**Six-axis robot arm for handling and camera calibration**

**Who and why**
- For integrators who load machines under a fixed camera. Today they buy arm and calibration target separately and match them on site.
- We supply a floor-mounted six-axis industrial robot arm with a removable calibration plate. The control cabinet is a separate product.

**Work**
- Payload 10 kg, its centre up to 100 mm beyond the tool flange and 50 mm off its axis
- Reach 1.5 m, from waist axis to wrist centre
- First three axes at least 150°/s, wrist axes at least 240°/s
- Waist swing at least 150° each way
- Repeatability ±0.1 mm
- Two shifts a day for five years
- Flat dot target of at least 300 × 350 mm, within 0.2 mm in any pose

**Fit**
- Floor: four M16 anchors on a 270 mm square
- Tool face: ISO 9409-1-40-4-M6
- Base with its sockets, unplugged: within 500 × 450 mm
- Arm with plate: 200 kg at most
- Supply 220 V; 4,950 W of motor power
- Compressed air at 6 bar available on the moving arm

**Surroundings and service**
- IP56: dust and strong water jets
- Works close to racks and machine doors; nothing may snag
- A runaway axis must be caught mechanically
- Worn wiring replaced on site within one shift, without re-teaching programs

**Business**
- 400 arms a year
- Build cost below €12,000 without cabinet
- We are a machine shop that buys its raw castings. Tooling money is €60,000 for the whole arm. Two fitters with a hoist and hand tools build each one.

The designer's answer:

**What the load asks of each axis**

The worst case is the arm stretched level. I estimate 30 kg for the upper arm, 16 kg for the elbow, 7 kg for the forearm and 3 kg for the tilting wrist. At the shoulder, with the load at 1.53 m:

(10 × 1.53 + 3 × 1.35 + 7 × 1.1 + 16 × 0.67 + 30 × 0.3) × 9.81 = about 460 N m.

| Axis | Motor, reduction | Holding torque needed | Continuous torque given |
|---|---|---|---|
| J1 waist | 1.5 kW, 129:1 | none, inertia only | 490 N m |
| J2 shoulder | 2 kW, 129:1 | 460 N m | 650 N m |
| J3 elbow | 750 W, 121:1 | 143 N m | 230 N m |
| J4 roll | 400 W, 76:1 | 22 N m | 50 N m |
| J5 bend | 200 W, 100:1 | 22 N m | 28 N m |
| J6 flange | 100 W, 50:1 | 5.4 N m | 11 N m |

The motors use exactly the 4,950 W allowed. J6's worst load is the calibration plate: 2.5 kg × 9.81 × 0.22 m = 5.4 N m.

**1. One upper arm, beside the turret**

A fork would support the elbow on both sides, but it needs a second arm and a second bearing line. A single arm twists under the offset load, so it must be a closed box. The links are 670 and 650 mm, with the shoulder 190 mm ahead of the waist and J4 85 mm above J3. Reach is 190 + 670 + √(650² + 85²) = 1,515 mm. The 85 mm offset lifts J4's cables over the J3 motor, which would otherwise lie across their path.

**2. Iron up to the elbow, aluminium beyond**

Base, turret and upper arm are ductile iron. It is over twice as stiff as aluminium, and its weight costs the shoulder little this close in. From the elbow on, each kilogram loads J2 at 0.67 m or more, so those castings are A356.

The upper arm narrows to 118 mm, with 7 mm walls. Its section modulus there is about 50,000 mm³. J2's whole 1,300 N m peak would give 26 MPa, so stiffness governs, not strength.

**3. The waist motor on its axis, the cables round it**

A hollow waist reducer would pass the cables straight through, but its motor would stand aside and need another gear pair. I put the motor on the axis and roll the harness in a ring round the reducer. The 350 mm foot holds a 324 mm drum, and the ring has a 31 mm way for a 17 mm bundle.

J1 to J3 use bought cycloidal reducers. Their built-in bearings are the joint bearings.

**4. Wrist motors near their own axes**

Three motors behind the elbow would lighten the wrist, but need nested shafts and bevel gears. Instead:
- J4's motor lies in the elbow. A 45:68 helical pair drives a hollow strain-wave unit, and a fixed tube of 20 mm bore passes the cables.
- J5's motor lies in the wrist and drives through a toothed belt.
- J6's motor lies inside the tilting body and drives its reducer directly.

The J4 pair runs at π × 0.047 m × 4,936 / 60 = 12 m/s. Its teeth are finish-hobbed in tempered steel, so no later quench can warp them.

**5. Wiring inside the links, in sections**

An outside hose pack is quick to change but snags on racks. Inside, the harness rolls round J1, J2 and J3, twists along J4 and coils on a spool at J5. The spool's 21 mm radius is 7.5 times the thickest cable, 2.8 mm.

The harness parts at plugs in upper arm, elbow and wrist. The base, arm and forearm sections leave through hatches and slots with every joint closed. Unplugging them clears the encoders' turn counts, which are set again with gauge pins, so the taught positions survive. The J6 leads belong to their motor and come out with it. At the turret, the conduit to the arm and the short leads of the J1 and J2 motors lie open. A 6 mm air hose ends at the elbow; its room there is narrow.

**6. Stops that give way before the castings**

- J2 meets mild-steel sleeves, 16 mm outside and 12 mm inside. They yield at 88 mm² × 235 MPa = 21 kN. Motor peak and weight bring (1,300 + 460) / 0.131 m = 13 kN, so a slow push does no harm. A full-speed crash of about 350 J should fold one 13 mm at 27 kN with the motor off. If it still drives, its 1,300 / 0.131 m = 9.9 kN makes that 350 / (27 − 9.9) = 20 mm, past the 19 mm at which the sleeve's 510 J are spent: it must be longer.
- J3 brings about 95 J; its polyurethane blocks are laid out for 130 J. The motor's 450 / 0.102 m = 4.4 kN would use up the rest in 8 mm, so their squeeze is to be worked out.
- J1 has a 20 mm pin of 42CrMo4. Motor peak gives 900 / 0.108 m = 8.3 kN; at 53 mm that is 560 MPa. The tempered steel yields at 750 MPa or more, so the pin stays straight. A full-speed crash bends it, and it is changed through the base hatch.



**7. Keeping water out**

The links stand 1.5 mm apart. Moulded lip rings close J1, J2, J3 and the far side of J5. Covers sit on 1 mm rubber. The open bowl round the J1 motor drains, and sealed bushes carry the harness through its walls.

**8. The calibration plate**

The plate is 366 × 432 mm and 5 mm thick, with twenty 52 mm dots engraved 0.3 mm deep and filled with paint. Five rows 54.5 mm apart would make a dotted field only 270 mm long, 30 mm short of the target asked for. They stand 63 mm apart: 4 × 63 + 52 = 304 mm, which leaves 8 mm to the plate's far edge, as at its sides. A 50 × 20 mm box tube bonded beneath stiffens it. A boss and a dowel locate it on the flange.

**Making, at 400 a year**

- Ten different sand castings: dies for parts this large would exceed the tooling money. Walls get draft; seats, joint faces and stops are machined.
- Reducer and motor seats of J1, J2 and J3 are each cut in one set-up, so they share an axis.
- Flat covers and brackets: laser-cut, bent where needed.
- Shafts, pulleys, seal holders and tool flange: turned.
- Input pinions: case-hardened and ground.
- Lip rings: compression-moulded NBR.
- Bought: motors with brakes and absolute encoders, reducers, bearings, shaft seals, belt, plugs.

**Assembly**

1. Fit liner and cable trough in the base.
2. On the bench, fit both large reducers, seals and stops to the turret; join it to the base.
3. Add the upper arm, then the J1 and J2 motors.
4. Add the elbow with its reducer, then the J3 motor.
5. Build wrist, forearm and J4 reducer with its wheel on the bench; slide them into the elbow from the front.
6. Fit the J4 motor with its pinion from the rear, turning it slightly as the teeth enter.
7. Plug the harness sections as their links go on.
8. Grease, set zeros with gauge pins, close the covers, fit the plate.

**Check against the brief**

- Payload: met on holding torque; J5 is tightest, 22 of 28 N m. Acceleration at full load is to be tested.
- Reach: met, 1,515 mm.
- Speed: met. The slowest main axis makes 174°/s and the slowest wrist axis 272°/s, with no motor above 5,000 rpm.
- Waist swing: met, 170° each way.
- Repeatability: to be tested.
- Mass: to be weighed. A related 10 kg arm with this plate comes to 173.6 kg.
- Base: met, 410 × 369 mm over lid screws and sockets.
- Floor and tool faces: met, with 18 mm holes for M16 on a 270 mm square, and four M6 on a 40 mm circle round a 25 mm recess.
- Supply and motor power: met, 220 V and 4,950 W.
- Air: met, at the elbow; flow through the 6 mm hose to be tested.
- Target size: met, with a dotted field of 304 × 416 mm on a plate of 366 × 432 mm. Flatness in any pose: to be tested.
- IP56: to be tested.
- Nothing to snag: met for cables from the upper arm on. Missed at the turret, where the conduit to the arm and the J1 and J2 motors' plugs and short leads lie open and a J2 buffer lug stands out under the shoulder. A bolted hood must cover bowl, J2 motor and leads, and the lug needs sloped flanks that leave the J2 stop block its path; motor heat and the folded arm's clearance are to be tested.
- Runaway axis: J1 to J3 have stops. With the motor still driving, J2's is missed until its sleeve is longer; J1's pin and J3's blocks are to be worked out with that push, and all three then crash-tested. J4 to J6 have no hard stop and rely on control and brakes: missed there. Each needs a fixed stop, which keeps J4 and J6 under 180° each way; the shock on the strain-wave units has to be worked out.
- Wiring change in one shift: to be tested for the base, arm and forearm sections. Missed for the J6 leads: changing them means taking out that motor and setting J6's zero again, so programs may need touching up. A plug pair at the motor must let it stay in place; room for it, and a way to reach it with the motor fitted, have to be found in the tilting body.
- Five years: to be tested. The main loops bend at every move, and the J1 loop and J5 coil depend on exact free lengths. These need a life test first.
- Build cost and tooling: to be confirmed by quotations. Sand castings, bought drives, the direct waist motor and the J5 belt serve it.
- Two fitters with hoist and hand tools: to be shown by a trial build, press fits included.

Two more trade-offs: J1's pin and J2's sleeves are spent in a hard crash, and the fitted plate, turned as drawn, limits J5 to 95° upward. The controller's 120° is for the bare flange; it needs limits for the plate at every J6 angle before release.

Open points, not yet in the model below:
- Wrist stops, longer J2 sleeves, turret hood, lug flanks and J6 plug pair: they hold up the arm's release.

design.py (build123d, millimetres) builds the pieces and their assembly, and ends with product, the parts list, where each made piece names the folder of its shop programs. Its other words: bodies: what moves as one, the first standing still; joins: how the copies of a body hold; joints: a tree, each at 0 in the pose drawn; couples: gears, screws, belts and cables; order: each copy with the way it comes from, and how far; show: about six seconds of the product at work; stands: false if it is held, hung or bolted down; mounted: what a wall, door or bench holds; planet: wheels on a carrier; in_place: wound, tied or threaded where it sits; carries: the load of its use; yearly: how many are made in a year; spec: the ratings, loads, sizes and flows of such a product; lead: screwed in along its way; drives: what moves each axis; tools: tool points with their payload; unit: two parts of one bought reducer or screw; harnesses: wires and cables with their ends, holds and runs, cut to length. Part 1 of 5:

FILE: design.py
"""Six-axis industrial arm, 10 kg at 1.5 m, carrying a calibration plate."""

import functools
import math
from typing import NamedTuple

from build123d import *


# A "way" such as "+Y" is the side from which a feature is open. Heights are coordinates on that axis,
# and a point (u, v) gives the other two coordinates in the order x, y, z.
# A corner (u, v, r) is rounded by r, or chamfered by -r. A turned profile is a list of corners (radius, height).


class Holes(NamedTuple):
    way: str
    mouth: float
    points: list
    d: float
    depth: float
    kind: str = "clear"  # clear, tapped (through), blind (tapped), reamed (through) or dowel (reamed, blind)
    sink: tuple = ()  # counterbore or spot face: diameter, and height above the mouth
    cone: float = 0  # diameter of a countersink
    duct: float = 0  # how deep the drill goes, where it makes a duct


class Seat(NamedTuple):
    way: str
    mouth: float
    floor: float
    d: float
    at: tuple = (0, 0)
    lead: float = 0.5  # lead-in chamfer


class Slot(NamedTuple):
    """Takes the second of two dowels: as wide as the dowel, and longer along u, toward the first."""
    way: str
    mouth: float
    floor: float
    d: float
    at: tuple


class Strip(NamedTuple):
    """Sheet, rolled about z from +x on."""
    r: float  # inside
    t: float
    height: float
    sweep: float
    notches: tuple  # in the lower edge; each from and to which angle, and how high


class Servo(NamedTuple):
    side: float
    diagonal: float
    flange: float
    spigot: float
    spigot_h: float
    circle: float
    screw: int
    shaft: float
    shaft_l: float
    key: float
    ends: tuple  # of stator, brake and encoder, behind the flange face
    sockets: tuple  # power and encoder: way, mouth, point


class Cycloid(NamedTuple):
    """Heights are from the motor's flange face toward the output."""
    motor: Servo
    flange_d: float
    spigot: float
    circle: float
    screw: int
    carrier: float
    out_circle: float
    out_screw: int
    out_angles: tuple
    rear: float
    seat: float
    flange_end: float
    case_end: float
    out: float
    module: float
    teeth: int
    gear: tuple
    seal: tuple  # shaft, bore, width
    draw_screw: tuple


def polar(r, angle, u=0, v=0):
    return (u + r * math.cos(math.radians(angle)), v + r * math.sin(math.radians(angle)))


def ring(d, count, first=0, at=(0, 0)):
    return [polar(d / 2, first + 360 * k / count, *at) for k in range(count)]


def grid(us, vs):
    return [(u, v) for u in us for v in vs]


def shifted(points, at):
    return [(at[0] + u, at[1] + v) for u, v in points]


# ---------------------------------------------------------------- standards
PITCH = {3: 0.5, 4: 0.7, 5: 0.8, 6: 1, 8: 1.25, 10: 1.5, 12: 1.75}
CLEAR = {3: 3.4, 4: 4.5, 5: 5.5, 6: 6.6, 8: 9, 12: 13.5}
HEAD = {3: 5.5, 4: 7, 5: 8.5, 6: 10, 8: 13, 12: 18}
HEX = {3: 2.5, 4: 3, 5: 4, 6: 5, 8: 6, 12: 10}
DRILL_POINT = 140
DRAFT = math.tan(math.radians(1.2))  # on the castings' upright walls
BLEND = 3  # radius of cast edges
SPOT = 2  # depth of a spot face in a cast skin
FIT = 0.04  # comes off a spigot that sits in an H7 seat
SLIDE = 0.01  # goes on the seat of a bearing's outer ring, G6
JOURNAL = {5: 0.008, 15: 0.012, 40: 0.012}  # goes on the journal of its inner ring, k5 or m5
TIGHT, HOLDER_TIGHT = 0.06, 0.09  # goes on a turned piece that is pressed in
SLOT_PLAY = 0.5  # each way, for a dowel in its slot
KEY_PLAY = 0.06  # goes on a keyway that is hardened after broaching, D10
KEY_RELIEF = 3  # width of the groove at the floor of a blind bore, in which keyway cutter and grinding wheel run out
RUN = 0.05  # running gap inside a bought unit
GASKET, GASKET_SET = 1, 0.8  # flat rubber of 40 Shore A, free and squeezed
SEAM = 1.5  # gap between two links
# A moulded lip ring closes each of the three big seams, and the far side of J5. Its foot is squeezed in a groove of one link, and its lip is bent back by the milled rim of the next
SEAL_GROOVE, SEAL_FOOT, SEAL_LIP = (3, 4.5), (3.6, 3), 0.7  # groove and foot: width and depth; how far the lip is bent back
ZERO_PIN, WRIST_ZERO_PIN = 6, 4  # an axis stands at its zero when a gauge pin enters the holes or notches on both sides of its seam
BACKLASH = 0.06

# ---------------------------------------------------------------- axes and pose
SHOULDER_X, SHOULDER_Z = 190, 400
UPPER_ARM = 670
ELBOW_OFFSET = 85
FOREARM = 650
FLANGE_X = 105
LEAN, DIP, BEND = -12, 26, 64  # upper arm from upright, forearm below level, tool from the forearm
SHOULDER = (SHOULDER_X, SHOULDER_Z)

# ---------------------------------------------------------------- bought drives
SERVO_130 = Servo(130, 164, 12, 110, 6, 145, 8, 22, 40, 6, (96, 138, 190), (("+X", 78, (0, -122)), ("+X", 48, (0, -162))))
SERVO_80 = Servo(80, 104, 8, 70, 4, 90, 6, 19, 35, 6, (82, 118, 142), (("+Z", -88, (46, 9)), ("+Z", -122, (46, -11))))
SERVO_60L = Servo(60, 79, 7, 50, 4, 70, 5, 14, 30, 5, (68, 98, 118), (("-Z", -118, (0, 9)), ("-Z", -118, (0, -9))))
SERVO_60S = Servo(60, 79, 7, 50, 4, 70, 5, 14, 30, 5, (50, 80, 100), (("-Z", -100, (0, 9)), ("-Z", -100, (-10, -9))))
SERVO_40 = Servo(40, 54, 5, 30, 2.5, 46, 4, 8, 21, 3, (46, 76, 95), (("+X", 22, (8, -60)),))  # with flying leads from one gland
CYCLOID_80 = Cycloid(SERVO_130, 189, 160, 174, 8, 140, 108, 12, (38, 60, 82), 23, 35, 51, 89, 97, 1, 48, (78, 88), (35, 52, 7), (6, 60))
CYCLOID_25 = Cycloid(SERVO_80, 133, 113, 123, 5, 94, 71, 8, (38, 60, 82), 18, 28, 42, 73, 80, 0.7, 45, (63, 71), (30, 42, 7), (4, 45))
PINION_TEETH, PINION_SHIFT, CRANKS, PINS = 15, 0.3, 3, 40
FLAT_D, FLAT_CASE, FLAT_OUT, FLAT_OUT_D, FLAT_HEADS = 70, 27.7, 29.7, 52, 24.5  # flat strain-wave unit, from its input face
FLAT_RING, FLAT_OUT_RING = ring(62, 12, 15), ring(40, 16)
FLAT_HUB, FLAT_PILOT = (1.5, 13.5), 16  # wave generator from and to; face of the pilot bearing
FLAT_OUT_HOLES = Holes("+Z", FLAT_OUT, FLAT_OUT_RING, 3, 8, "blind")
FLAT_SET_HOLE = Holes("+X", 10, [(0, 10.5)], 3, 5, "tapped")
HOLLOW_CASE, HOLLOW_OUT, HOLLOW_REAR = 20, 45, -20  # hollow strain-wave unit, from its mounting face
HOLLOW_SPIGOT, HOLLOW_OUT_SPIGOT, HOLLOW_SHAFT, HOLLOW_BORE = 67, 85, 38, 29
HOLLOW_RING, HOLLOW_OUT_RING, HOLLOW_SHAFT_RING = ring(77, 12, 15), ring(102, 12), ring(33.5, 6)
HOLLOW_HOLES = Holes("-Z", 0, HOLLOW_RING, 4, 9, "blind")
HOLLOW_OUT_HOLES = Holes("-Z", HOLLOW_CASE, HOLLOW_OUT_RING, CLEAR[4], HOLLOW_OUT - HOLLOW_CASE)
HOLLOW_SHAFT_HOLES = Holes("-Z", HOLLOW_REAR, HOLLOW_SHAFT_RING, 3, 7.5, "blind")
POWER_PLUG, ENCODER_PLUG = (23, 29, 47, 25, 24), (17, 21, 38, 28, 17)  # thread, body, length, outlet's place and length
PLUG_GRIP = 8
LOCK_WASHER, LUG_T = (5.3, 10, 0.6), 1  # DIN 6798 A, under the earth wire's ring lug
BASE_BUNDLE, ARM_BUNDLE, FOREARM_BUNDLE = 17, 13, 8  # what clips and grommet close on; the loops' ways are 31, 19 and 17.5 wide, the cable tube 20
CLIP_FOOT = 2
# Two rubber bushes belong to the harness: on its bench the conduits' ends are set in their cups with resin. They are only pushed into their cored holes, which pass the plugs
BUSH_L, BUSH_SQUEEZE, DECK_BUSH_D, WALL_BUSH_D = 14, 1.2, (BASE_BUNDLE, 36, 50), (22, 23, 29)  # bore, cup and outside
LINER_T = 1  # plastic liners on which the loops roll

# ---------------------------------------------------------------- end stops
# J1, at 170.9 degrees each way: a tough pin in the turret meets a blade in the base. Its sleeve takes a slow push, and the motor's peak leaves it straight;
# the 540 J of the stretched, loaded arm and its rotor at full speed bend it some 30 degrees, and it is changed through the base's hatch
J1_STOP_R, J1_STOP_ANGLE = 108, 120
STOP_PIN_AT = polar(J1_STOP_R, J1_STOP_ANGLE + 180)
STOP_PIN_D, STOP_PIN_IN, STOP_PIN_OUT, STOP_PIN_TIP, STOP_BOSS = 20, 40, 60, 14, (40, 254)  # boss: diameter and top
BUFFER_D, BUFFER_H = 20, 16
STOP_PIN_HOLE = Holes("-Z", 0, [(0, 0)], 6, 14, "blind")
J1_SHELF, J1_BLADE, J1_LUG_R = (60, 28, 121, 141, 2), (84, 10, 130, 159, 8), 118  # each, as cast: inner radius, half width, bottom, top, corners
BLADE_T, BLADE_FOOT, BLADE_ROOT_R = 14, 143, 2  # the blade's flanks are milled down to its foot, in one set-up with the zero hole
# J2 and J3: a block, let into the upper arm, meets a buffer whose heel bears on the casting.
# At full speed J3 brings 95 J with its rotor and its weight, and a polyurethane block takes 130 J. J2 brings 350 J: behind a polyurethane nose for slow pushes
# stands a mild steel sleeve, which bears the 13 kN of motor and weight, yields at 21 kN and folds at 27 kN. It takes 350 J in 13 mm and 510 J in all, and is then changed
STOP_SIZE, STOP_SUNK, STOP_FLARE, STOP_SCREWS, STOP_THREAD = (44, 26, 22), 5, 10, [(-12, 0), (12, 0)], 10
J2_STOP_R, J3_STOP_R = 131, 102
J2_RANGE, J3_RANGE, OVERRUN = (-80, 145), (-145, 75), 3
AXIS_BUFFER, SHELF_Y, SHELF_T = (36, 26, 17), 99, 14
CRUSH_D, CRUSH_BORE, CRUSH_L, CRUSH_NOSE = 16, 12, 32, 4
HEEL_D, HEEL_L, HEEL_FLATS = 28, 14, (10, 8.2)  # its flats lie so far under and over the sleeve's axis
SHELF, SHELF_CORNER = (-40, AXIS_BUFFER[0], -19, 19), 5.5  # along the buffer from its face, and across it
J2_SHELF = (SHELF[0], CRUSH_NOSE + CRUSH_L + HEEL_L, *SHELF[2:])
AXIS_BUFFER_HOLE = Holes("+Z", 9, [(27, 0)], CLEAR[5], 9, sink=(9.5, AXIS_BUFFER[2] - 9))
HEEL_HOLE = AXIS_BUFFER_HOLE._replace(way="-X", mouth=HEEL_FLATS[0] - AXIS_BUFFER_HOLE.depth, points=[(0, CRUSH_L + HEEL_L / 2)], sink=(9.5, 10))


def buffer_face(r, block, side, at=(0, 0)):
    """Where a flank of the block lies when the block stands at that angle, and the way it looks."""
    return polar(STOP_SIZE[0] / 2, block + 90 * side, *polar(r, block, *at)), block + (90 + STOP_FLARE) * side


def on_shelf(face, along, across):
    at, angle = face
    return polar(across, angle + 90, *polar(along, angle, *at))


def buffer_screws(faces, along):
    return Holes("+Y", SHELF_Y, [on_shelf(face, along, 0) for face in faces], 5, 9, "blind")


J2_BUFFERS = [buffer_face(J2_STOP_R, 90 - end + side * OVERRUN, side, SHOULDER) for end, side in zip(J2_RANGE, (1, -1))]
J3_BUFFERS = [buffer_face(J3_STOP_R, 270 + end + side * OVERRUN, side) for end, side in zip(J3_RANGE, (-1, 1))]

# ---------------------------------------------------------------- turret, in the product's frame
DRUM_R, DECK_Z = 162, 240
TURRET_Z = DECK_Z - CYCLOID_80.seat
BOWL_AT, BOWL_R, BOWL_WALL, BOWL_Z, BOWL_FAR = (10, 0), 140, 9, 315, 106
BOWL_REAR, BOWL_FRONT, BOWL_SIDE, BLOCK_Y = -104, 94, 98, 80
SCOOP = [(-200, BOWL_Z), (3, BOWL_Z, 150), (155, 540), (-200, 540)]  # what the bowl's rim is cut to
HOUSING_R, HOUSING_NEAR, HOUSING_TIP = 110, -114, (110, 266, 30)
MOUTH_R, MOUTH_TIP, MOUTH_BEVEL = 88, (120, 284, 18), 6
J2_MOTOR_Y, J2_PLUG_ANGLE = 30, 233
ARM_Y = 118  # the upper arm's joint face
HOUSING_FAR = ARM_Y - SEAM
J2_LOOP_R, J3_LOOP_R = 100, 75  # ring-shaped rooms in which the harness rolls
J1_SEAM_R, J2_SEAM_R, J3_SEAM_R = 155.5, J2_LOOP_R + 2, J3_LOOP_R + 2
J1_LOOP_R, J1_CLIP_R, TURRET_CLIP_ANGLE = 138, 115, 220
CHANNEL, CHANNEL_ANGLES = (116, 152, 222), (60, 214)  # under the deck: radii and roof; over the J1 loop the deck is closed and milled flat
PASSAGE, PARTITION = (122, 292, 24), (68, 74)  # from the bowl to the J2 motor and, behind a partition, to the J2 loop
DECK_BUSH, WALL_BUSH = Pos(-103, 40, 272), Pos(79, 87, 290) * Rot(0, 0, 180)  # where the harness enters and leaves the open bowl
J2_LUGS = [(BOWL_FAR - 4, [(46, 328, 6), (80, 328, 6), (80, 357, 6), (54, 357, 6)]),
           (SHELF_Y - SHELF_T, [(150, 266, 10), (180, 248, 9), (204, 252, 8), (214, 296, 4)])]  # behind the buffers: near face and outline
J1_ZERO_AT, J1_EAR, J2_ZERO_AT, J3_ZERO_AT = (50, 162), (209, 223), polar(118, 220), polar(94, 55)
GREASE_R = 72
HOLDER_FLANGE = (4, 3)  # of the pressed disc that holds a pinion's lip seal: width and thickness


def cycloid_seats(c, way, face, at=(0, 0)):
    """The seats of reducer, seal holder and motor spigot in a wall whose motor face looks that way: all are bored from the reducer's side."""
    s, back = (-1, "-" + way[1]) if way[0] == "+" else (1, "+" + way[1])
    floor, step = face + s * (c.rear - 1), face + s * (c.rear - 1 - HOLDER_FLANGE[1])
    return [Seat(back, face + s * c.seat, floor, c.spigot, at, 1),
            Seat(back, floor, step, c.motor.spigot + 2 * HOLDER_FLANGE[0] + 0.4, at, 0),
            Seat(back, step, face - s, c.motor.spigot, at),
            Seat(way, face, face + s * c.motor.spigot_h, c.motor.spigot, at)]


def out_ring(c, turn=0, at=(0, 0)):
    return [polar(c.out_circle / 2, turn + a + 360 * k / CRANKS, *at) for k in range(CRANKS) for a in c.out_angles]


J2_SEAT_Y = J2_MOTOR_Y + CYCLOID_80.seat
TURRET_SEATS = [*cycloid_seats(CYCLOID_80, "+Z", DECK_Z), *cycloid_seats(CYCLOID_80, "-Y", J2_MOTOR_Y, SHOULDER)]
STOP_PIN_SEAT = Seat("-Z", TURRET_Z, TURRET_Z + STOP_PIN_IN, STOP_PIN_D, STOP_PIN_AT)
TURRET_HOLES = {
    "J1 motor": Holes("+Z", DECK_Z, ring(SERVO_130.circle, 4, 45), 8, 15, "blind"),
    "J1 case": Holes("-Z", TURRET_Z, ring(CYCLOID_80.circle, 16), 8, 16, "blind"),
    "J1 grease": Holes("+Z", DECK_Z, [polar(GREASE_R, a) for a in (0, 270)], 8, CYCLOID_80.rear - 1, "tapped"),
    "J2 motor": Holes("-Y", J2_MOTOR_Y, ring(SERVO_130.circle, 4, J2_PLUG_ANGLE + 45, SHOULDER), 8, 15, "blind"),
    "J2 case": Holes("+Y", J2_SEAT_Y, ring(CYCLOID_80.circle, 16, 0, SHOULDER), 8, 16, "blind"),
    "J2 grease": Holes("-Y", J2_MOTOR_Y, ring(2 * GREASE_R, 2, J2_PLUG_ANGLE + 90, SHOULDER), 8, CYCLOID_80.rear - 1, "tapped"),
    "stop screw": Holes("+Z", STOP_BOSS[1], [STOP_PIN_AT], CLEAR[6], STOP_BOSS[1] - STOP_PIN_SEAT.floor, cone=13.5),
    "buffers": buffer_screws(J2_BUFFERS, CRUSH_NOSE + HEEL_HOLE.points[0][1]),
    "J1 zero": Holes("-Z", J1_EAR[0], [J1_ZERO_AT], ZERO_PIN, J1_EAR[1] - J1_EAR[0], "reamed"),
    "J2 zero": Holes("+Y", HOUSING_FAR, shifted([J2_ZERO_AT], SHOULDER), ZERO_PIN, 10, "dowel"),
    "earth": Holes("-Z", TURRET_Z, [polar(104, 200)], 5, 10, "blind"),
    "loop clip": Holes("-Z", TURRET_Z, [polar(J1_CLIP_R, TURRET_CLIP_ANGLE)], 5, 12, "blind"),
    "drain": Holes("+Y", 146, [(-66, DECK_Z + 2.5)], 8, 50),
    "wall clip": Holes("+Y", BOWL_FAR, [(0, 307)], 5, BOWL_FAR - BOWL_SIDE, "tapped"),
    "ledge": Holes("+Z", DECK_Z + 2, [*(polar(143.5, a) for a in (70, 110, 228, 255)), polar(148, 291)], 6, 12, "blind", duct=DECK_Z + 7 - TURRET_Z),
}

# ---------------------------------------------------------------- base, in the product's frame
FOOT, FOOT_H, FOOT_CORNER = 350, 22, 28
ANCHORS = 270  # four M16 anchors
BASE_H, DRUM_IN = TURRET_Z - SEAM, 154
BOX_X, BOX_Y, BOX_H, BOX_WALL, PANEL_Y = -229, 80, 162, 11, 85
BOX_ROOM = (BOX_WALL - BOX_Y, BOX_Y - BOX_WALL, 17, BOX_H - BOX_WALL)
PLINTH_Y, PLINTH_BLEND, FOOT_BLEND = 91, 14, 4  # the foot runs on under the box
PEDESTAL_Z, J2_NECK_R, J2_WELL_R, J2_WEB = DECK_Z - CYCLOID_80.out, 76, 66, 20
NECK_RIM = 4
BOARD_X, BOARD_AT, BOARD_SIZE, BOARD_T = -176, (-18, 112), (96, 68), 1.6
BOARD_SCREWS, CELL_AT, CELL_RIVETS = grid((-43, 43), (-29, 29)), (-24, 22), [(2.75, 6), (49.25, -6)]
LID_T, LID_SCREWS = 3, [*grid((-73.5, 73.5), (22, 83, 144)), (0, 11), (0, 155.5)]
PANEL, PANEL_T, PANEL_SCREWS = (-228, -144, 24, 160), 5, [*grid((-221, -186, -149.5), (30, 154)), *grid((-221, -149.5), (92,))]
PANEL_WINDOW = (-213, -155, 36, 148)
POWER_AT, PLATE_EARTH_AT = (-191, 92), (-164, 130)
SIGNAL_AT, AIR_AT = (-14, 128), (-14, 84)  # in the hatch cover, with room for a hand round the plug
EARTH_STUD, EARTH_NUT = (6.5, 0.8, 10), (8, 4.7)  # ISO 13918 PT M5: flange, its height, length; ISO 4032: flats, height
POWER_FLANGE, POWER_SCREWS, POWER_CUTOUT = (43, 113), grid((-16, 16), (-51.5, 51.5)), (35, 86)  # heavy-duty housing, size 16 B
POWER_LEVER = (95.5, 2, [(0, 14, 7), (29, 36, 6), (0, 36, 7)])  # its one locking lever, shut: width, cheek and outline
SIGNAL_SCREWS, SIGNAL_CUTOUT = grid((-11.3, 11.3), (-11.3, 11.3)), 20  # M23 square flange
POWER_IN, SIGNAL_IN, UNION_IN = 20, 16, 14  # how far they stand into the base
HATCH_Y, HATCH, HATCH_WINDOW, HATCH_TOP = 170, (-60, 60, 51, 193), (-45, 45, 66, 178), 198  # to the stop pin, the J1 loop and the J1 grease outlet
HATCH_SCREWS = [*grid((-52.5, 52.5), (70, 122, 174)), *grid((0,), (58.5, 185.5))]
BOX_WINDOW, CLIP_BOSS_X = (-48, 60, 28, 72), -110  # its sill keeps the box dry
# The J1 loop rolls in a trough between a liner on the drum and a sheet wall, which parts it from the stop and has a gate behind the hatch.
# Where the loop's bend never comes, a shelf carries its upper leg
TROUGH_START, TROUGH_Z, TROUGH_T, TROUGH_R, TROUGH_TAB = 108, 28, 2, 149, 10
TROUGH_WALL, J1_LINER = Strip(121, 1, 170, 360, [(50, 106, 48), (324, 360, 146)]), Strip(DRUM_IN - LINER_T, LINER_T, 166, 324, [(0, 96, 132)])
TROUGH_SHELF, SHELF_LIP = (116, 212, 180, 151), (16, 45, 2)  # from and to which angle, top, outer radius; its ends are rolled down: radius, angle, length
SUMP = Seat("+Z", FOOT_H + 6, 14, 40, (0, 128), 0)  # drains through a breather in the foot's edge
J1_OUTLET, J1_OUTLET_Y = (16, 45, 132), 79  # grease goes in at the motor's side of each reducer, and out beyond its crank gears
BASE_SEATS = [Seat("+Z", PEDESTAL_Z + NECK_RIM, PEDESTAL_Z, CYCLOID_80.carrier)]
BASE_HOLES = {
    "anchors": Holes("+Z", FOOT_H - SPOT, grid((-ANCHORS / 2, ANCHORS / 2), (-ANCHORS / 2, ANCHORS / 2)), 18, FOOT_H - SPOT, sink=(34, SPOT + 1)),
    "dowels": Holes("+Z", FOOT_H, [(160, 95), (160, -95)], 8, FOOT_H, "reamed"),
    "jacks": Holes("+Z", FOOT_H, [(-160, 105), (-160, -105)], 8, FOOT_H, "tapped"),
    "eyebolts": Holes("+Z", FOOT_H, grid((-104, 104), (-160, 160)), 10, FOOT_H, "tapped"),  # DIN 580 M10, whose rings turn clear of drum and anchors
    "carrier": Holes("-Z", PEDESTAL_Z - J2_WEB, out_ring(CYCLOID_80, 180), CLEAR[12], J2_WEB, sink=(20, SPOT + 1)),
    "clip": Holes("-X", CLIP_BOSS_X, [(-36, 61)], 5, 12, "blind"),
    "hatch": Holes("+Y", HATCH_Y, HATCH_SCREWS, 4, 9, "blind"),
    "zero": Holes("+Z", HATCH_TOP, [J1_ZERO_AT], ZERO_PIN, 10, "dowel"),
    "grease duct": Holes("+Z", PEDESTAL_Z, [J1_OUTLET[:2]], 8, 0, duct=PEDESTAL_Z - J1_OUTLET[2] + 3),
    "grease": Holes("+Y", J1_OUTLET_Y, [J1_OUTLET[::2]], 8, 11, "blind", duct=J1_OUTLET_Y - J1_OUTLET[1]),
    "drain": Holes("+Y", FOOT / 2, [(SUMP.at[0], SUMP.floor - 2)], 8, 11, "blind", duct=33),
    "box drain": Holes("+Y", PLINTH_Y, [(-208, 15)], 8, 11, "blind", duct=34),
    "trough": Holes("+Z", TROUGH_Z, ring(216, 3, 40), 5, 10, "blind", (22, SPOT)),
    "lid": Holes("-X", BOX_X, LID_SCREWS, 4, 10, "blind"),
    "panel": Holes("+Y", PANEL_Y, PANEL_SCREWS, 4, 10, "blind"),
    "board": Holes("-X", BOARD_X, [(BOARD_AT[0] + u, BOARD_AT[1] + v) for u, v in BOARD_SCREWS], 3, 8, "blind"),
    "earth": Holes("-X", BOARD_X, [(-58, 48)], 5, 10, "blind"),
}

# ---------------------------------------------------------------- upper arm: origin on J2, z toward J3
ARM_PARTING, ARM_FACE, ARM_WALL = 148, 120, 7
ARM_ROWS = [(20, 104, 199), (100, 89, 199), (180, 77, 198), (260, 68, 194), (340, 62, 186), (420, 59, 177), (500, 59, 171), (580, 66, 171), (660, 80, 171)]  # z, half width, outer face
J2_HUB_Y, J3_HUB_Y, J3_HUB_R = 202, 174, 83
J3_MOTOR_Y, J3_NECK_R, J3_WELL_R, J3_WEB = 10, 52, 43, 16
J2_OUT_Y, J3_OUT_Y = J2_MOTOR_Y + CYCLOID_80.out, J3_MOTOR_Y + CYCLOID_25.out
ELBOW_AT = (0, UPPER_ARM)
J2_HATCH, PLUG_HATCH, J3_HATCH = (0, 158, 40), (0, 250, 36), (0, 548, 33)  # hand holes
# Slots in the hubs' far faces open the loops' rooms, so that a harness is drawn in and looked at with the joints closed: radius, width, half angle, middles
J2_SLOTS, J3_SLOTS, HUB_WEB = (88, 20, 14, (180, 240, 300, 360)), (63, 18, 16, (-18, 54, 126, 198)), 10
J2_COVER = [(0, 0, 104), (92, 118, -38), (0, PLUG_HATCH[1], 50), (-92, 118, -38)]
J3_COVER = [(0, J3_HATCH[1], 45), (72, 592, -26), (0, UPPER_ARM, 79), (-72, 592, -26)]
ARM_COVER_T, ARM_COVER_THREAD = 4, 6.5
COVER_RIM, STOP_RIM = 1, 4  # how far their pads stand out round the covers and the stop blocks
STOP_Z = (J2_STOP_R, UPPER_ARM - J3_STOP_R)
ARM_SEATS = [Seat("-Y", J2_OUT_Y - NECK_RIM, J2_OUT_Y, CYCLOID_80.carrier), Seat("-Y", J3_OUT_Y - NECK_RIM, J3_OUT_Y, CYCLOID_25.carrier, ELBOW_AT)]
ARM_HOLES = {
    "J2 carrier": Holes("+Y", J2_OUT_Y + J2_WEB, out_ring(CYCLOID_80, 90), CLEAR[12], J2_WEB, sink=(20, SPOT + 1)),
    "J3 carrier": Holes("+Y", J3_OUT_Y + J3_WEB, out_ring(CYCLOID_25, 90, ELBOW_AT), CLEAR[8], J3_WEB, sink=(14, SPOT + 2)),
    "J2 cover": Holes("+Y", J2_HUB_Y, [*(polar(99, a) for a in (30, 150, 210, 270, 330)), *grid((-50, 50), (92,)), *grid((-46.5, 46.5), (170,)), *(polar(43, a, 0, PLUG_HATCH[1]) for a in (0, 90, 180))], 4, ARM_COVER_THREAD, "blind"),
    "J3 cover": Holes("+Y", J3_HUB_Y, [*ring(148, 5, 18, ELBOW_AT), *(polar(39, a, 0, J3_HATCH[1]) for a in (0, 180, 270))], 4, ARM_COVER_THREAD, "blind"),
    "tie plate": Holes("+Y", 148, grid((-7, 7), (PLUG_HATCH[1] + 28,)), 4, 10, "blind"),
    "J2 clip": Holes("+Y", 166, [(-12, J2_HATCH[1])], 5, 12, "blind"),
    "earth": Holes("+Y", 166, [(16, J2_HATCH[1])], 5, 10, "blind", (20, SPOT)),
    "J3 clip": Holes("+Y", 138, [(-5, J3_HATCH[1])], 5, 12, "blind"),
    "J2 grease": Holes("+Y", J2_OUT_Y + J2_WEB, [polar(47, 210)], 8, J2_WEB, "tapped", (14, SPOT + 1)),
    "J3 grease": Holes("+Y", J3_OUT_Y + J3_WEB, [polar(28, 330, *ELBOW_AT)], 8, J3_WEB, "tapped", (14, SPOT + 1)),
    "stops": Holes("-Y", ARM_Y + STOP_SUNK, [(u, z + v) for z in STOP_Z for u, v in STOP_SCREWS], 6, STOP_THREAD, "tapped"),
    "zeros": Holes("-Y", ARM_FACE, [J2_ZERO_AT, *shifted([J3_ZERO_AT], ELBOW_AT)], ZERO_PIN, ARM_PARTING - ARM_FACE, "reamed"),
}

# ---------------------------------------------------------------- elbow: origin on J3, x along the forearm
BARREL_R, BARREL_IN, BARREL_NEAR, BARREL_MOUTH = 85, 76, -66, 67
ELBOW_REAR, ELBOW_FRONT, ELBOW_WALL = -100, 104, 6
ELBOW_Y, ELBOW_TOP_Y, ELBOW_STEP, ELBOW_TOP = 62, 48, (130, 143), 205
ELBOW_SILL, ELBOW_CHIN = 38, -22  # underside at the rear and at the front
REAR_COVER_T = 6
BULGE_R, BULGE_ANGLES = 120, (2, 108)  # cable way on the far side, which carries the J3 buffers
J3_LUG = [(88, 7, 5), (115, 7, 5), (108, 44, 12), (92, 70, 5)]
FLUTES, FLUTE_END = [(65, 121, 5.5), (49, 205, 7)], -68  # beside the rear cover's screws, on both sides: y, z, radius
CONE_L, CAP_D, CAP_T = 70, 126, 4
CAP_MOUTH, CAP_LEDGE, CAP_RING = 102, 6, ring(114, 6)
CONE_RING = ring(150, 4, 45)
J3_SEAT_Y = J3_MOTOR_Y + CYCLOID_25.seat
FRONT_SCREWS = [*grid((-38, 38), (194,)), *grid((-53, 53), (127,)), *grid((-52, 52), (8,))]
REAR_SCREWS = [*grid((-40, 40), (196,)), *grid((-54, 54), (124, 48)), (0, 45)]
BRACKET_X, BRACKET_SCREWS, ELBOW_EARTH = -88, [(48, 93), (48, 107), (-48, 92), (-48, 78)], (-48, 107)
BRACKET_BOSSES = [(41, 70, 87, 112), (-70, -41, 72, 113)]
REAR_BOSS_L, SILL_RIB = 18, 12  # a rib along the sill joins its three bosses, and feeds them in the mould
AIR_OUT = (-75, 172)
ELBOW_SEATS = [*cycloid_seats(CYCLOID_25, "-Y", J3_MOTOR_Y), Seat("-Y", BARREL_NEAR, BARREL_NEAR + 3, 140)]
ELBOW_HOLES = {
    "J3 motor": Holes("-Y", J3_MOTOR_Y, ring(SERVO_80.circle, 4, 45), 6, 11.5, "blind"),
    "J3 case": Holes("+Y", J3_SEAT_Y, ring(CYCLOID_25.circle, 16), 5, 13, "blind"),
    "J3 grease": Holes("-Y", J3_MOTOR_Y, ring(96, 2), 8, CYCLOID_25.rear - 1, "tapped"),
    "cone": Holes("-Y", BARREL_NEAR, CONE_RING, 4, 9.5, "blind"),
    "front": Holes("+X", ELBOW_FRONT, FRONT_SCREWS, 6, 14, "blind"),
    "dowels": Holes("+X", ELBOW_FRONT, [(-53, 24), (53, 24)], 6, 9, "dowel"),
    "rear": Holes("-X", ELBOW_REAR, REAR_SCREWS, 4, 11, "blind"),
    "bracket": Holes("-X", BRACKET_X, BRACKET_SCREWS, 4, 10, "blind"),
    "earth": Holes("-X", BRACKET_X, [ELBOW_EARTH], 5, 10, "blind"),
    "buffers": buffer_screws(J3_BUFFERS, AXIS_BUFFER_HOLE.points[0][0]),
    "zero": Holes("+Y", HOUSING_FAR - SEAM, [J3_ZERO_AT], ZERO_PIN, 8, "dowel"),
    "air": Holes("+Y", ELBOW_TOP_Y - 1, [AIR_OUT], 10, ELBOW_WALL - 1, "tapped", (20, 2)),
}

# ---------------------------------------------------------------- J4 drive: origin on J4, x as in the elbow
# The pair runs at 12 m/s under 400 MPa at most: its teeth are helical, and are finish-hobbed in tempered steel, so that no quench warps them
J4_MODULE, J4_PINION_TEETH, J4_WHEEL_TEETH, J4_FACE = 1, 45, 68, 10  # the pinion passes the motor's seat, so the motor comes out at the rear
J4_MOTOR_AT = (0, 59)
J4_HELIX = math.degrees(math.acos(J4_MODULE * (J4_PINION_TEETH + J4_WHEEL_TEETH) / 2 / J4_MOTOR_AT[1]))
J4_MOTOR_X, CHAMBER_X, J4_GEAR_X, CHAMBER_FLOOR, J4_UNIT_X = 76, 88, 90, 108, 120
CASE_FACE, BOSS_END, BOSS_R = 124, 163.5, 60
CHAMBER_IN, CHAMBER_OUT = (45, 32.5), (53.5, 40)
DOWEL, ADAPTER_DOWELS = (4, 12), [polar(49.2, a) for a in (190, 350)]  # they fix the gears' centres, and the cable tube on J4
CASE_DOWELS = shifted(ELBOW_HOLES["dowels"].points, (0, -ELBOW_OFFSET))
CASE_SLOT, ADAPTER_SLOT = Slot("-X", ELBOW_FRONT, ELBOW_FRONT + 9, 6, CASE_DOWELS[1]), Slot("-X", J4_MOTOR_X, CHAMBER_X + 0.5, DOWEL[0], ADAPTER_DOWELS[1])
J4_DUCTS, J4_DUCT_X = [(20, 72), (20, -35)], 113  # grease goes in at the pinion and out under the wheel
ADAPTER_SCREWS = [*(polar(49.2, a) for a in (25, 155, 230, 310)), *(polar(36.2, a, *J4_MOTOR_AT) for a in (0, 90, 180))]
TUBE_D, TUBE_BORE, TUBE_L, TUBE_FLANGE, TUBE_RING = 25, 20, 108, (48, 4), ring(38, 3, 30)
CASE_SEATS = [Seat("+X", BOSS_END, J4_UNIT_X + HOLLOW_CASE - 6, 112), Seat("+X", J4_UNIT_X + HOLLOW_CASE - 6, J4_UNIT_X, 96, lead=0), Seat("+X", J4_UNIT_X, CHAMBER_FLOOR - 0.5, HOLLOW_SPIGOT)]
CASE_HOLES = {
    "front": Holes("+X", ELBOW_FRONT + 8, shifted(FRONT_SCREWS, (0, -ELBOW_OFFSET)), CLEAR[6], 8, sink=(11, 14)),
    "dowels": Holes("-X", ELBOW_FRONT, CASE_DOWELS[:1], CASE_SLOT.d, CASE_SLOT.floor - ELBOW_FRONT, "dowel"),
    "unit": Holes("-X", CHAMBER_FLOOR + 3, HOLLOW_RING, CLEAR[4], J4_UNIT_X - CHAMBER_FLOOR - 3, sink=(7.5, 4)),
    "adapter": Holes("-X", CHAMBER_X, ADAPTER_SCREWS, 4, 10, "blind"),
    "adapter dowels": Holes("-X", CHAMBER_X, ADAPTER_DOWELS, DOWEL[0], 7, "dowel"),
    "grease ducts": Holes("-X", CHAMBER_FLOOR, J4_DUCTS, 6, 0, duct=J4_DUCT_X - CHAMBER_FLOOR + 3),
    **{name: Holes("+Y", side, [(J4_DUCT_X, z)], 6, 9, "blind", duct=side - y) for name, side, (y, z) in zip(("grease inlet", "grease outlet"), (ELBOW_TOP_Y, ELBOW_Y), J4_DUCTS)},
}
ADAPTER_SEATS = [Seat("-X", J4_MOTOR_X, CHAMBER_X + 0.5, SERVO_60L.spigot, J4_MOTOR_AT), Seat("-X", J4_MOTOR_X, CHAMBER_X + 0.5, TUBE_D)]
ADAPTER_HOLES = {
    "case": Holes("-X", J4_MOTOR_X, ADAPTER_SCREWS, CLEAR[4], CHAMBER_X - J4_MOTOR_X),
    "motor": Holes("-X", J4_MOTOR_X, ring(SERVO_60L.circle, 4, 45, J4_MOTOR_AT), 5, CHAMBER_X - J4_MOTOR_X, "tapped"),
    "tube": Holes("-X", J4_MOTOR_X, TUBE_RING, 3, 7.5, "blind"),
    "dowels": Holes("-X", J4_MOTOR_X, ADAPTER_DOWELS[:1], DOWEL[0], CHAMBER_X - J4_MOTOR_X, "reamed"),
}
J4_WHEEL_HOLES = Holes("-Z", 4, HOLLOW_SHAFT_RING, CLEAR[3], J4_FACE - 4)
J4_PINION_HUB = (30, 17)
J4_SET_HOLE = Holes("-X", -J4_PINION_HUB[0] / 2, [(0, 13.5)], 4, 9, "tapped")

# ---------------------------------------------------------------- forearm: z along J4, from the reducer's output face
NECK_X, COLLAR_X = J4_UNIT_X + HOLLOW_OUT, -205  # in the elbow's frame; in the wrist's frame
NECK_L = FOREARM + COLLAR_X - NECK_X
NECK_R, NECK_WALL, NECK_FLANGE = (46, 47.5), 5.5, 11
COLLAR_R, COLLAR_T, COLLAR_SPIGOT, COLLAR_RING = 58, 17, 94, ring(105, 12, 15)
TUBE_SEAL, TUBE_SEAL_Z = (TUBE_D, 35, 7), 5
CABLE_PLATE_T, GROMMET_HOLE, SPIGOT_H = 2, 22, 3
CABLE_PLATE_PLAY = 0.3  # the plate is bedded in sealant, so that the collar's faces alone bear
COLLAR_DOWEL = [polar(52.5, 180)]
NECK_HOLES = {"rear": Holes("-Z", 0, HOLLOW_OUT_RING, 4, NECK_FLANGE, "tapped"),
              "driver": Holes("-Z", 0, COLLAR_RING, 7.5, NECK_FLANGE),  # a long bit reaches the collar's screws through them
              "collar": Holes("-Z", NECK_L - COLLAR_T, COLLAR_RING, CLEAR[4], COLLAR_T),
              "dowel": Holes("+Z", NECK_L, COLLAR_DOWEL, DOWEL[0], 7, "dowel")}
NOTCH_L = 6  # of the zero notches in gear case and J6 housing

# ---------------------------------------------------------------- wrist: origin where the three axes meet
WRIST_R, WRIST_Y, FORK_Y, POCKET_Y, POCKET_R = 57, 62, 43, 50, 46
BELT_CENTRES, BELT_W, PULLEY_TEETH, PULLEY_D, PULLEY_L = 100, 9, 20, 30.7, 12  # HTD 5M, belt 300 long
J5_MOTOR_AT = (-BELT_CENTRES, 0)
WRIST_ROWS = [(-192, 50, 50, 49), (-163, 51.5, 51, 48), (-134, 56, 53, 42), (-105, 59, 54.5, 36)]  # x, half width, half height, corner
THROAT = [(80, -70), (80, 70), (-88, 70), (-58, 17, 20), (-57, 0), (-58, -17, 20), (-88, -70)]
COVER_H, COVER_WALL, COVER_SEAT = 25, 3.5, 6
COVER_SCREWS = [*grid((-BELT_CENTRES, -14), (-51.5, 51.5)), (-BELT_CENTRES - 51.5, 0), (51.5, 0)]
# Seats and bearings under the wrist covers
J5_COVER_D, J5_COVER_T, J5_COVER_RING = 87, 7, ring(79, 6)
PLATE_D, PLATE_T, PLATE_SCREWS, PLATE_SLOT = 88, 5, grid((-10, 10), (-36.5, 36.5)), 4
SLEEVE_D, SLEEVE_T, SLEEVE_SPIGOT, SLEEVE_BORE, SLEEVE_RING = 88, 5, 60, 32, ring(72, 6)
CARTRIDGE_H, CARTRIDGE_FLOOR, CARTRIDGE_RING = 23, 4, ring(72, 3, 30)
SPOOL_R = 21  # the J6 leads wind on 7.5 diameters of their thickest cable
SUPPORT_BEARING, INPUT_BEARING, PILOT_BEARING = (40, 52, 7), (15, 24, 5), (5, 16, 5)
SUPPORT_R, INPUT_R, PILOT_R = ((bore + JOURNAL[bore]) / 2 for bore, *_ in (SUPPORT_BEARING, INPUT_BEARING, PILOT_BEARING))
J5_ZERO_AT = [(-48, 0)]  # under the far cover, and plugged
CARRIER_SEATS = [Seat("-X", COLLAR_X, COLLAR_X + SPIGOT_H + CABLE_PLATE_T + CABLE_PLATE_PLAY, COLLAR_SPIGOT),
                 Seat("-Y", -WRIST_Y, -FORK_Y + 1, FLAT_D), Seat("-Y", -WRIST_Y, -POCKET_Y, 2 * POCKET_R, J5_MOTOR_AT, 0),
                 Seat("+Y", POCKET_Y, FORK_Y - 1, SLEEVE_SPIGOT)]
PLATE_NOTCH = CARRIER_SEATS[0]._replace(d=6, at=(COLLAR_SPIGOT / 2, 0), lead=0)  # keeps the cable plate from turning
COLLAR_SLOT = Slot("-X", COLLAR_X, COLLAR_X + NECK_HOLES["dowel"].depth, DOWEL[0], COLLAR_DOWEL[0])  # the spigot centres the wrist, and the dowel only clocks it
CARRIER_HOLES = {
    "collar": Holes("-X", COLLAR_X, COLLAR_RING, 4, 10, "blind"),
    "near cover": Holes("-Y", -WRIST_Y, COVER_SCREWS, 4, 11, "blind"),
    "far cover": Holes("+Y", WRIST_Y, COVER_SCREWS, 4, 11, "blind"),
    "J5 cover": Holes("-Y", -WRIST_Y, J5_COVER_RING, 4, 11, "blind"),
    "plate": Holes("-Y", -POCKET_Y, [(u - BELT_CENTRES, v) for u, v in PLATE_SCREWS], 4, POCKET_Y - FORK_Y, "tapped"),
    "sleeve": Holes("+Y", POCKET_Y, SLEEVE_RING, 4, POCKET_Y - FORK_Y, "tapped"),
    "earth": Holes("+Y", POCKET_Y, [(-78, -38)], 5, 10, "blind"),
    "zero": Holes("+Y", POCKET_Y, J5_ZERO_AT, WRIST_ZERO_PIN, POCKET_Y - FORK_Y, "reamed"),
}

# ---------------------------------------------------------------- tilting body: x toward the flange
TILT_R, TILT_Y, NOSE_R, NOSE_X, NOSE_BORE = 55, 41, 39, 57, 55
# Its seats and the flange's face
J5_OUT_Y, J5_WEB, BEARING_Y = FLAT_OUT - WRIST_Y, 6, TILT_Y - SUPPORT_BEARING[2]
BEARING_FLOAT, GUIDE_SEAT, GUIDE_Y = 0.5, 49, 30  # the reducer alone sets the body along J5; the support bearing slides in its seat
J5_SEAM_R, SLEEVE_FACE = 25, TILT_Y + SEAM - POCKET_Y  # a lip ring in the face of the trunnion's spigot keeps water from the support bearing and its sliding seat
WEB_HOLE = Seat("+Y", J5_OUT_Y + J5_WEB, J5_OUT_Y - 1, 34, lead=0)  # through it the reducer's seat is cut in line with the bearing's
J6_UNIT_X, NOSE_SPIGOT, NOSE_PLAY = 64, (72, 1.8), 0.12
TILT_SEATS = [Seat("-Y", -TILT_Y, J5_OUT_Y - 1.5, FLAT_D + 2), Seat("-Y", J5_OUT_Y - 1.5, J5_OUT_Y, FLAT_OUT_D, lead=0.3),
              Seat("+Y", TILT_Y, BEARING_Y - BEARING_FLOAT, SUPPORT_BEARING[1] + SLIDE), Seat("+Y", BEARING_Y - BEARING_FLOAT, GUIDE_Y, GUIDE_SEAT, lead=0.3),
              Seat("+Y", GUIDE_Y, J5_OUT_Y + J5_WEB, GUIDE_SEAT - 2, lead=0), Seat("+X", NOSE_X, 36, NOSE_BORE)]
TILT_HOLES = {"J5 output": Holes("+Y", J5_OUT_Y + J5_WEB, FLAT_OUT_RING, CLEAR[3], J5_WEB), "J6 case": Holes("+X", NOSE_X, FLAT_RING, 3, 10, "blind"),
              "zero": Holes("+Y", TILT_Y, J5_ZERO_AT, WRIST_ZERO_PIN, 6, "dowel")}
J6_MOTOR_HOLES = Holes("-Z", NOSE_X - J6_UNIT_X, ring(SERVO_40.circle, 4, 45), 4, J6_UNIT_X - NOSE_X, "tapped")
FLANGE_T, FLANGE_NOTCH = FLANGE_X - J6_UNIT_X - FLAT_OUT, 270
TOOL_RIM, TOOL_RECESS, TOOL_RING, TOOL_DOWEL = 50, 25, ring(40, 4, 45), [(20, 0)]  # ISO 9409-1-40-4-M6
FLANGE_HOLES = {"output": Holes("+Z", FLANGE_T - 4, FLAT_OUT_RING[1::2], CLEAR[3], FLANGE_T - 4, sink=(6, 4)),
                "tool": Holes("+Z", FLANGE_T, TOOL_RING, 6, FLANGE_T, "tapped"), "dowel": Holes("+Z", FLANGE_T, TOOL_DOWEL, 6, FLANGE_T, "reamed")}

# ---------------------------------------------------------------- dot plate: origin on J6 in its top face
DOT_PLATE_T, DOT_PLATE_X, DOT_PLATE_Y, TAB = 5, (54, 420), 216, (-36, 50)
DOT_D, DOT_DEPTH, DOT_FIRST, DOT_STEP = 52, 0.3, (134, -182), (63, 52)  # the camera reads the plate by them: engraved, and filled with paint
DOTS = [(DOT_FIRST[0] + DOT_STEP[0] * row, DOT_FIRST[1] + DOT_STEP[1] * (2 * k + row % 2)) for row in range(5) for k in range(4)]
DOT_PLATE_HOLES = Holes("-Z", -DOT_PLATE_T, TOOL_RING, CLEAR[6], DOT_PLATE_T)
DOWEL_SEAT = Seat("+Z", 0, -3.2, 6, TOOL_DOWEL[0], 0)  # blind, so the dowel cannot drop out
BOSS_SEAT, BOSS_H = Seat("+Z", 0, -DOT_PLATE_T - 0.3, 16, lead=0.3), 4  # a pressed boss centres the plate in the flange's recess
SPINE, SPINE_X = (50, 20, 2, 0.5), (-24, 390)  # a box tube, bonded under the plate and clamped with it, keeps the dots within 0.1 in any pose


# ================================================================ outlines and features
CUT = Mode.SUBTRACT


def sign(way):
    return -1 if way[0] == "-" else 1


def spot(way, h, u=0, v=0):
    point = [u, v]
    point.insert("XYZ".index(way[-1]), h)
    return Vector(point)


def facing(way, h, u=0, v=0, turn=0):
    """A place whose z looks that way, and whose x is turned from u toward v."""
    return Plane(spot(way, h, u, v), x_dir=spot(way, 0, *polar(1, turn)), z_dir=spot(way, sign(way))).location


def corners(points):
    """A closed path through corners. Each step of a path is (end, a point half way along its arc, or None for a line)."""
    path = []
    for k, corner in enumerate(points):
        here, size = Vector(corner[:2]), corner[2] if len(corner) > 2 else 0
        if not size:
            path.append((here, None))
            continue
        back, ahead = ((Vector(points[i % len(points)][:2]) - here).normalized() for i in (k - 1, k + 1))
        half = math.radians(back.get_angle(ahead)) / 2
        leg = size / math.tan(half) if size > 0 else -size
        middle = here + (back + ahead).normalized() * size * (1 / math.sin(half) - 1) if size > 0 else None
        path += [(here + back * leg, None), (here + ahead * leg, middle)]
    return path


def around(circles, grow=0):
    """A closed path drawn tight round circles (u, v, r), anticlockwise; a negative r is a hollow."""
    circles = [(u, v, r + grow) for u, v, r in circles]
    if len(circles) == 1:
        u, v, r = circles[0]
        return [(Vector(u - r, v), Vector(u, v + r)), (Vector(u + r, v), Vector(u, v - r))]
    normals = [math.degrees(math.atan2(b[1] - a[1], b[0] - a[0]) - math.acos((a[2] - b[2]) / math.dist(a[:2], b[:2]))) for a, b in zip(circles, circles[1:] + circles[:1])]
    path = []
    for k, (u, v, r) in enumerate(circles):
        first, sweep = normals[k - 1], (normals[k] - normals[k - 1]) % 360 - 360 * (r < 0)
        path += [(Vector(polar(r, first, u, v)), None), (Vector(polar(r, first + sweep, u, v)), Vector(polar(r, first + sweep / 2, u, v)))]
    return path


def disc(d, at=(0, 0)):
    return around([(*at, d / 2)])

def oblong(u0, u1, v0, v1, r=0, grow=0):
    r = r and max(r + grow, 0.5)
    return corners([(u0 - grow, v0 - grow, r), (u1 + grow, v0 - grow, r), (u1 + grow, v1 + grow, r), (u0 - grow, v1 + grow, r)])


def centred(w, h, r=0, at=(0, 0), grow=0):
    return oblong(at[0] - w / 2, at[0] + w / 2, at[1] - h / 2, at[1] + h / 2, r, grow)


def sketch(path, axis="Z", h=0):
    edges = []
    for (start, _), (end, middle) in zip(path[-1:] + path, path):
        a, b = spot(axis, h, start.X, start.Y), spot(axis, h, end.X, end.Y)
        if (b - a).length > 1e-6:
            edges.append(Edge.make_line(a, b) if middle is None else Edge.make_three_point_arc(a, spot(axis, h, middle.X, middle.Y), b))
    return Face(Wire(edges))


def prism(axis, path, h0, h1, mode=Mode.ADD):
    extrude(sketch(path, axis, h0), abs(h1 - h0), dir=spot(axis, math.copysign(1, h1 - h0)), mode=mode)


def slanted(place, path, x0, x1, mode=Mode.ADD):
    """A prism along the x of a place."""
    extrude(place * sketch(path, "X", x0), x1 - x0, dir=place.x_axis.direction, mode=mode)


def bosses(axis, points, d, h0, h1, mode=Mode.ADD):
    extrude([sketch(disc(d, p), axis, h0) for p in points], abs(h1 - h0), dir=spot(axis, math.copysign(1, h1 - h0)), mode=mode)


def drafted(axis, outline, heights, parting, mode=Mode.ADD):
    """A prism of outline(grow) that narrows away from the parting."""
    loft([sketch(outline(-DRAFT * abs(h - parting)), axis, h) for h in heights], ruled=True, mode=mode)


def turned(profile, axis="Z", at=(0, 0), mode=Mode.ADD, arc=360, turn=0):
    place = facing("+" + axis, 0, *at, turn=turn)
    revolve(place * sketch(corners(profile), "Y"), place.z_axis, arc, mode=mode)


def band(inner, outer, h0, h1):
    return [(inner, h0), (outer, h0), (outer, h1), (inner, h1)]


def drill_size(h):
    return {"tapped": round(h.d - PITCH.get(h.d, 0) + 0.01, 1), "blind": round(h.d - PITCH.get(h.d, 0) + 0.01, 1), "reamed": h.d - 0.2, "dowel": h.d - 0.2}.get(h.kind, h.d)


def drill_depth(h):
    """To the end of the drill's full diameter."""
    return h.duct or h.depth + {"blind": 2.5 * PITCH.get(h.d, 0), "dowel": 1}.get(h.kind, 0)


def drilled(*sets):
    tools = []
    for h in sets:
        r, core, end = h.d / 2, drill_size(h) / 2, drill_depth(h)
        top = [(0, h.sink[1]), (h.sink[0] / 2, h.sink[1]), (h.sink[0] / 2, 0), (r, 0)] if h.sink else [(0, 0), (h.cone / 2, 0), (r, r - h.cone / 2)] if h.cone else [(0, 0), (r, 0)]
        point = [(core, -h.depth), (core, -end), (0, -end - core / math.tan(math.radians(DRILL_POINT / 2)))] if end > h.depth else [(0, -end)]
        tool = Solid.revolve(sketch(corners([*top, (r, -h.depth), *point]), "Y"), 360, Axis.Z)
        tools += [place * tool for place in mouths(h)]
    add(tools, mode=CUT)


def mouths(h, lift=0):
    return [facing(h.way, h.mouth + sign(h.way) * lift, *p) for p in h.points]


def bored(*seats):
    for s in seats:
        r, out = s.d / 2, sign(s.way)
        mouth = [(r, s.mouth - out * s.lead), (r + s.lead, s.mouth)] if s.lead else [(r, s.mouth)]
        turned([(0, s.floor), (r, s.floor), *mouth, (0, s.mouth)], s.way[1], s.at, CUT)


def slot_outline(s):
    return around([(s.at[0] + side * SLOT_PLAY, s.at[1], s.d / 2) for side in (-1, 1)])


def slotted(s):
    prism(s.way[1], slot_outline(s), s.mouth, s.floor, CUT)


def seal_groove(way, face, r, at=(0, 0)):
    turned(band(r, r + SEAL_GROOVE[0], face, face - sign(way) * SEAL_GROOVE[1]), way[1], at, CUT)


def arc_slots(slots, at=(0, 0), grow=0):
    r, width, half, middles = slots
    w, paths = width / 2 + grow, []
    for middle in middles:
        path = []
        for side in (1, -1):
            end = middle + side * half
            path += [(polar(r + side * w, end, *at), polar(r + side * w, middle, *at)), (polar(r - side * w, end, *at), polar(w, end + 90 * side, *polar(r, end, *at)))]
        paths.append([(Vector(end), Vector(through)) for end, through in path])
    return paths


def shelf(face, size=SHELF, grow=0):
    u0, u1, v0, v1 = (side + way * grow for side, way in zip(size, (-1, 1, -1, 1)))
    return corners([(*on_shelf(face, u, v), max(SHELF_CORNER + grow, 0.5)) for u, v in ((u0, v0), (u1, v0), (u1, v1), (u0, v1))])


def zero_notch(r, angle=0):
    return around([(*polar(reach, angle), WRIST_ZERO_PIN / 2) for reach in (r, r + 5)])


def pitch_radius(module, teeth, helix=0):
    return module * teeth / 2 / math.cos(math.radians(helix))


def gear(module, teeth, shift, z, turn=0, helix=0, addendum=1):
    """Involute teeth of 20 degrees, the first on +x."""
    lean, slope, pitch_r = math.cos(math.radians(helix)), math.tan(math.radians(20)), pitch_radius(module, teeth, helix)
    angle = math.atan(slope / lean)
    base, root, tip = pitch_r * math.cos(angle), pitch_r + module * (shift - 1.25), pitch_r + module * (shift + addendum)
    at_base = (module * (math.pi / 2 + 2 * shift * slope) - BACKLASH) / (2 * pitch_r * lean) + math.tan(angle) - angle

    def flank(r, middle, side):
        roll = math.acos(min(base / r, 1))
        return Vector(polar(r, middle + side * math.degrees(at_base - math.tan(roll) + roll)))

    low, path = max(base, root), []
    for k in range(teeth):
        a = turn + 360 * k / teeth
        path += [(flank(root, a, -1), None), (flank(low, a, -1), None), (flank(tip, a, -1), flank((low + tip) / 2, a, -1)),
                 (flank(tip, a, 1), None), (flank(low, a, 1), flank((low + tip) / 2, a, 1)), (flank(root, a, 1), None)]
    return sketch(path, "Z", z)


def key_top(m):
    return m.shaft / 2 + 0.4 * m.key


def keyway(m, z0, z1, play=0):
    """For a DIN 6885 key."""
    prism("Z", oblong(0, key_top(m) + 0.3, -(m.key + play) / 2, (m.key + play) / 2), z0, z1, CUT)


def key_outline(m, z0, z1, grow=0):
    return around([(0, z, m.key / 2) for z in (z0 + m.key / 2, z1 - m.key / 2)], grow)


def blend(part, radius, where):
    """Fillets the edges whose middle lies where(point)."""
    fillet([e for e in part.edges() if where(e @ 0.5)], radius)


# ================================================================ base
def foot_outline(grow=0):
    half, plinth = FOOT / 2 + grow, PLINTH_Y + grow
    side = [(half, half, FOOT_CORNER + grow), (-half, half, FOOT_CORNER + grow), (-half, plinth, PLINTH_BLEND - grow), (BOX_X, plinth, 0)]
    return corners([*side, *((x, -y, r) for x, y, r in reversed(side))])


@functools.cache
def base_body():
    drum = [(0, 0), (DRUM_R + DRAFT * BASE_H, 0), (DRUM_R, BASE_H), (0, BASE_H)]
    with BuildPart() as body:
        turned(drum, turn=90)
        with BuildPart() as box:
            loft([sketch(oblong(BOX_X, 0, -BOX_Y - DRAFT * (BOX_H - z), BOX_Y + DRAFT * (BOX_H - z)), "Z", z) for z in (0, BOX_H)], ruled=True)
            blend(box, BLEND, lambda p: abs(p.Z - BOX_H) < 0.01 and abs(abs(p.Y) - BOX_Y) < 0.01)
        fillet([edge for edge in body.edges(Select.NEW) if edge.center().Z > 1], 5)
        with BuildPart() as foot:
            drafted("Z", foot_outline, (0, FOOT_H), 0)
            blend(foot, BLEND, lambda p: abs(p.Z - FOOT_H) < 0.01 and p.X > BOX_X + 1)
        blend(body, FOOT_BLEND, lambda p: abs(p.Z - FOOT_H) < 0.01 and p.X > BOX_X + 1 and (math.hypot(p.X, p.Y) < drum[1][0] + 2 or p.X < 0 and abs(p.Y) < PANEL_Y))
        prism("Y", oblong(BOX_X, PANEL[1] + 12, 0, BOX_H - 1), BOX_Y - 4, PANEL_Y)  # seat of the connector plate
        drafted("Z", lambda g: oblong(HATCH[0] + g, HATCH[1] - g, DRUM_IN - 14, HATCH_Y), (0, HATCH_TOP), HATCH_TOP)
    return body.part


@functools.cache
def base_room():
    """The ring in which the harness rolls, and the box"""
    with BuildPart() as room:
        turned([(J2_NECK_R + 14, FOOT_H, 12), (DRUM_IN, FOOT_H, 14), (DRUM_IN, BASE_H + 10), (J2_NECK_R, BASE_H + 10), (J2_NECK_R, PEDESTAL_Z - J2_WEB)], turn=90)
        prism("X", oblong(*BOX_WINDOW, 8), BOARD_X, -125)
        prism("Y", oblong(*HATCH_WINDOW, 10), DRUM_IN - 14, HATCH_Y + 10)
        with BuildPart():
            prism("X", oblong(*BOX_ROOM, 5), BOX_X - 10, -140)
            prism("Y", oblong(*PANEL_WINDOW, 5), 60, PANEL_Y + 10)
            prism("Z", disc(2 * DRUM_R + 4), 0, BASE_H, CUT)
            bosses("X", BASE_HOLES["board"].points, 10, BOARD_X, -130, CUT)
            bosses("X", BASE_HOLES["earth"].points, 16, BOARD_X, -130, CUT)
        with BuildPart(mode=CUT):
            for inner, half, *section in (J1_SHELF, J1_BLADE):
                slanted(Rot(0, 0, J1_STOP_ANGLE), oblong(-half, half, *section), inner, DRUM_IN)
            prism("Z", disc(2 * J1_LUG_R), 0, BASE_H, Mode.INTERSECT)
        bosses("Z", BASE_HOLES["trough"].points, 18, 0, TROUGH_Z + SPOT, CUT)
        bosses("X", BASE_HOLES["clip"].points, 18, CLIP_BOSS_X, -J2_WELL_R, CUT)
        bosses("Y", BASE_HOLES["grease"].points, 16, J2_WELL_R, J1_OUTLET_Y, CUT)
    return room.part


BASE_WELL = [(0, -10), (J2_WELL_R + 17, -10), (J2_WELL_R, PEDESTAL_Z - J2_WEB - SPOT, 3), (0, PEDESTAL_Z - J2_WEB - SPOT)]


def make_base():
    with BuildPart() as base:
        add(base_body())
        add(base_room(), mode=CUT)
        prism("Z", disc(2 * J2_NECK_R + 10), PEDESTAL_Z + NECK_RIM, BASE_H, CUT)
        turned(BASE_WELL, mode=CUT)
        for flank in ((BLADE_T / 2, BLADE_T), (-BLADE_T, -BLADE_T / 2)):
            slanted(Rot(0, 0, J1_STOP_ANGLE), oblong(*flank, BLADE_FOOT, BASE_H, BLADE_ROOT_R), J1_BLADE[0] - 1, J1_LUG_R + 1, CUT)
        bored(*BASE_SEATS, SUMP)
        drilled(*BASE_HOLES.values())
    return base.part


def flat_piece(outline, thickness, holes=(), windows=()):
    with BuildPart() as piece:
        prism("Z", outline, 0, thickness)
        for window in windows:
            prism("Z", window, 0, thickness, CUT)
        if holes:
            drilled(*holes)
    return piece.part


def screw_holes(points, thickness, m=4):
    return Holes("+Z", thickness, points, CLEAR[m], thickness)


def lid_outline(grow=0):
    return oblong(-BOX_Y, BOX_Y, 5, BOX_H - 1, 4, grow)


def make_box_lid():
    return flat_piece(lid_outline(), LID_T, [screw_holes(LID_SCREWS, LID_T)])


def make_box_gasket():
    return flat_piece(lid_outline(), GASKET, [screw_holes(LID_SCREWS, GASKET)], [lid_outline(-12)])


SIGNAL_HOLES = Holes("-Z", 0, shifted(SIGNAL_SCREWS, SIGNAL_AT), 3, LID_T, "tapped")
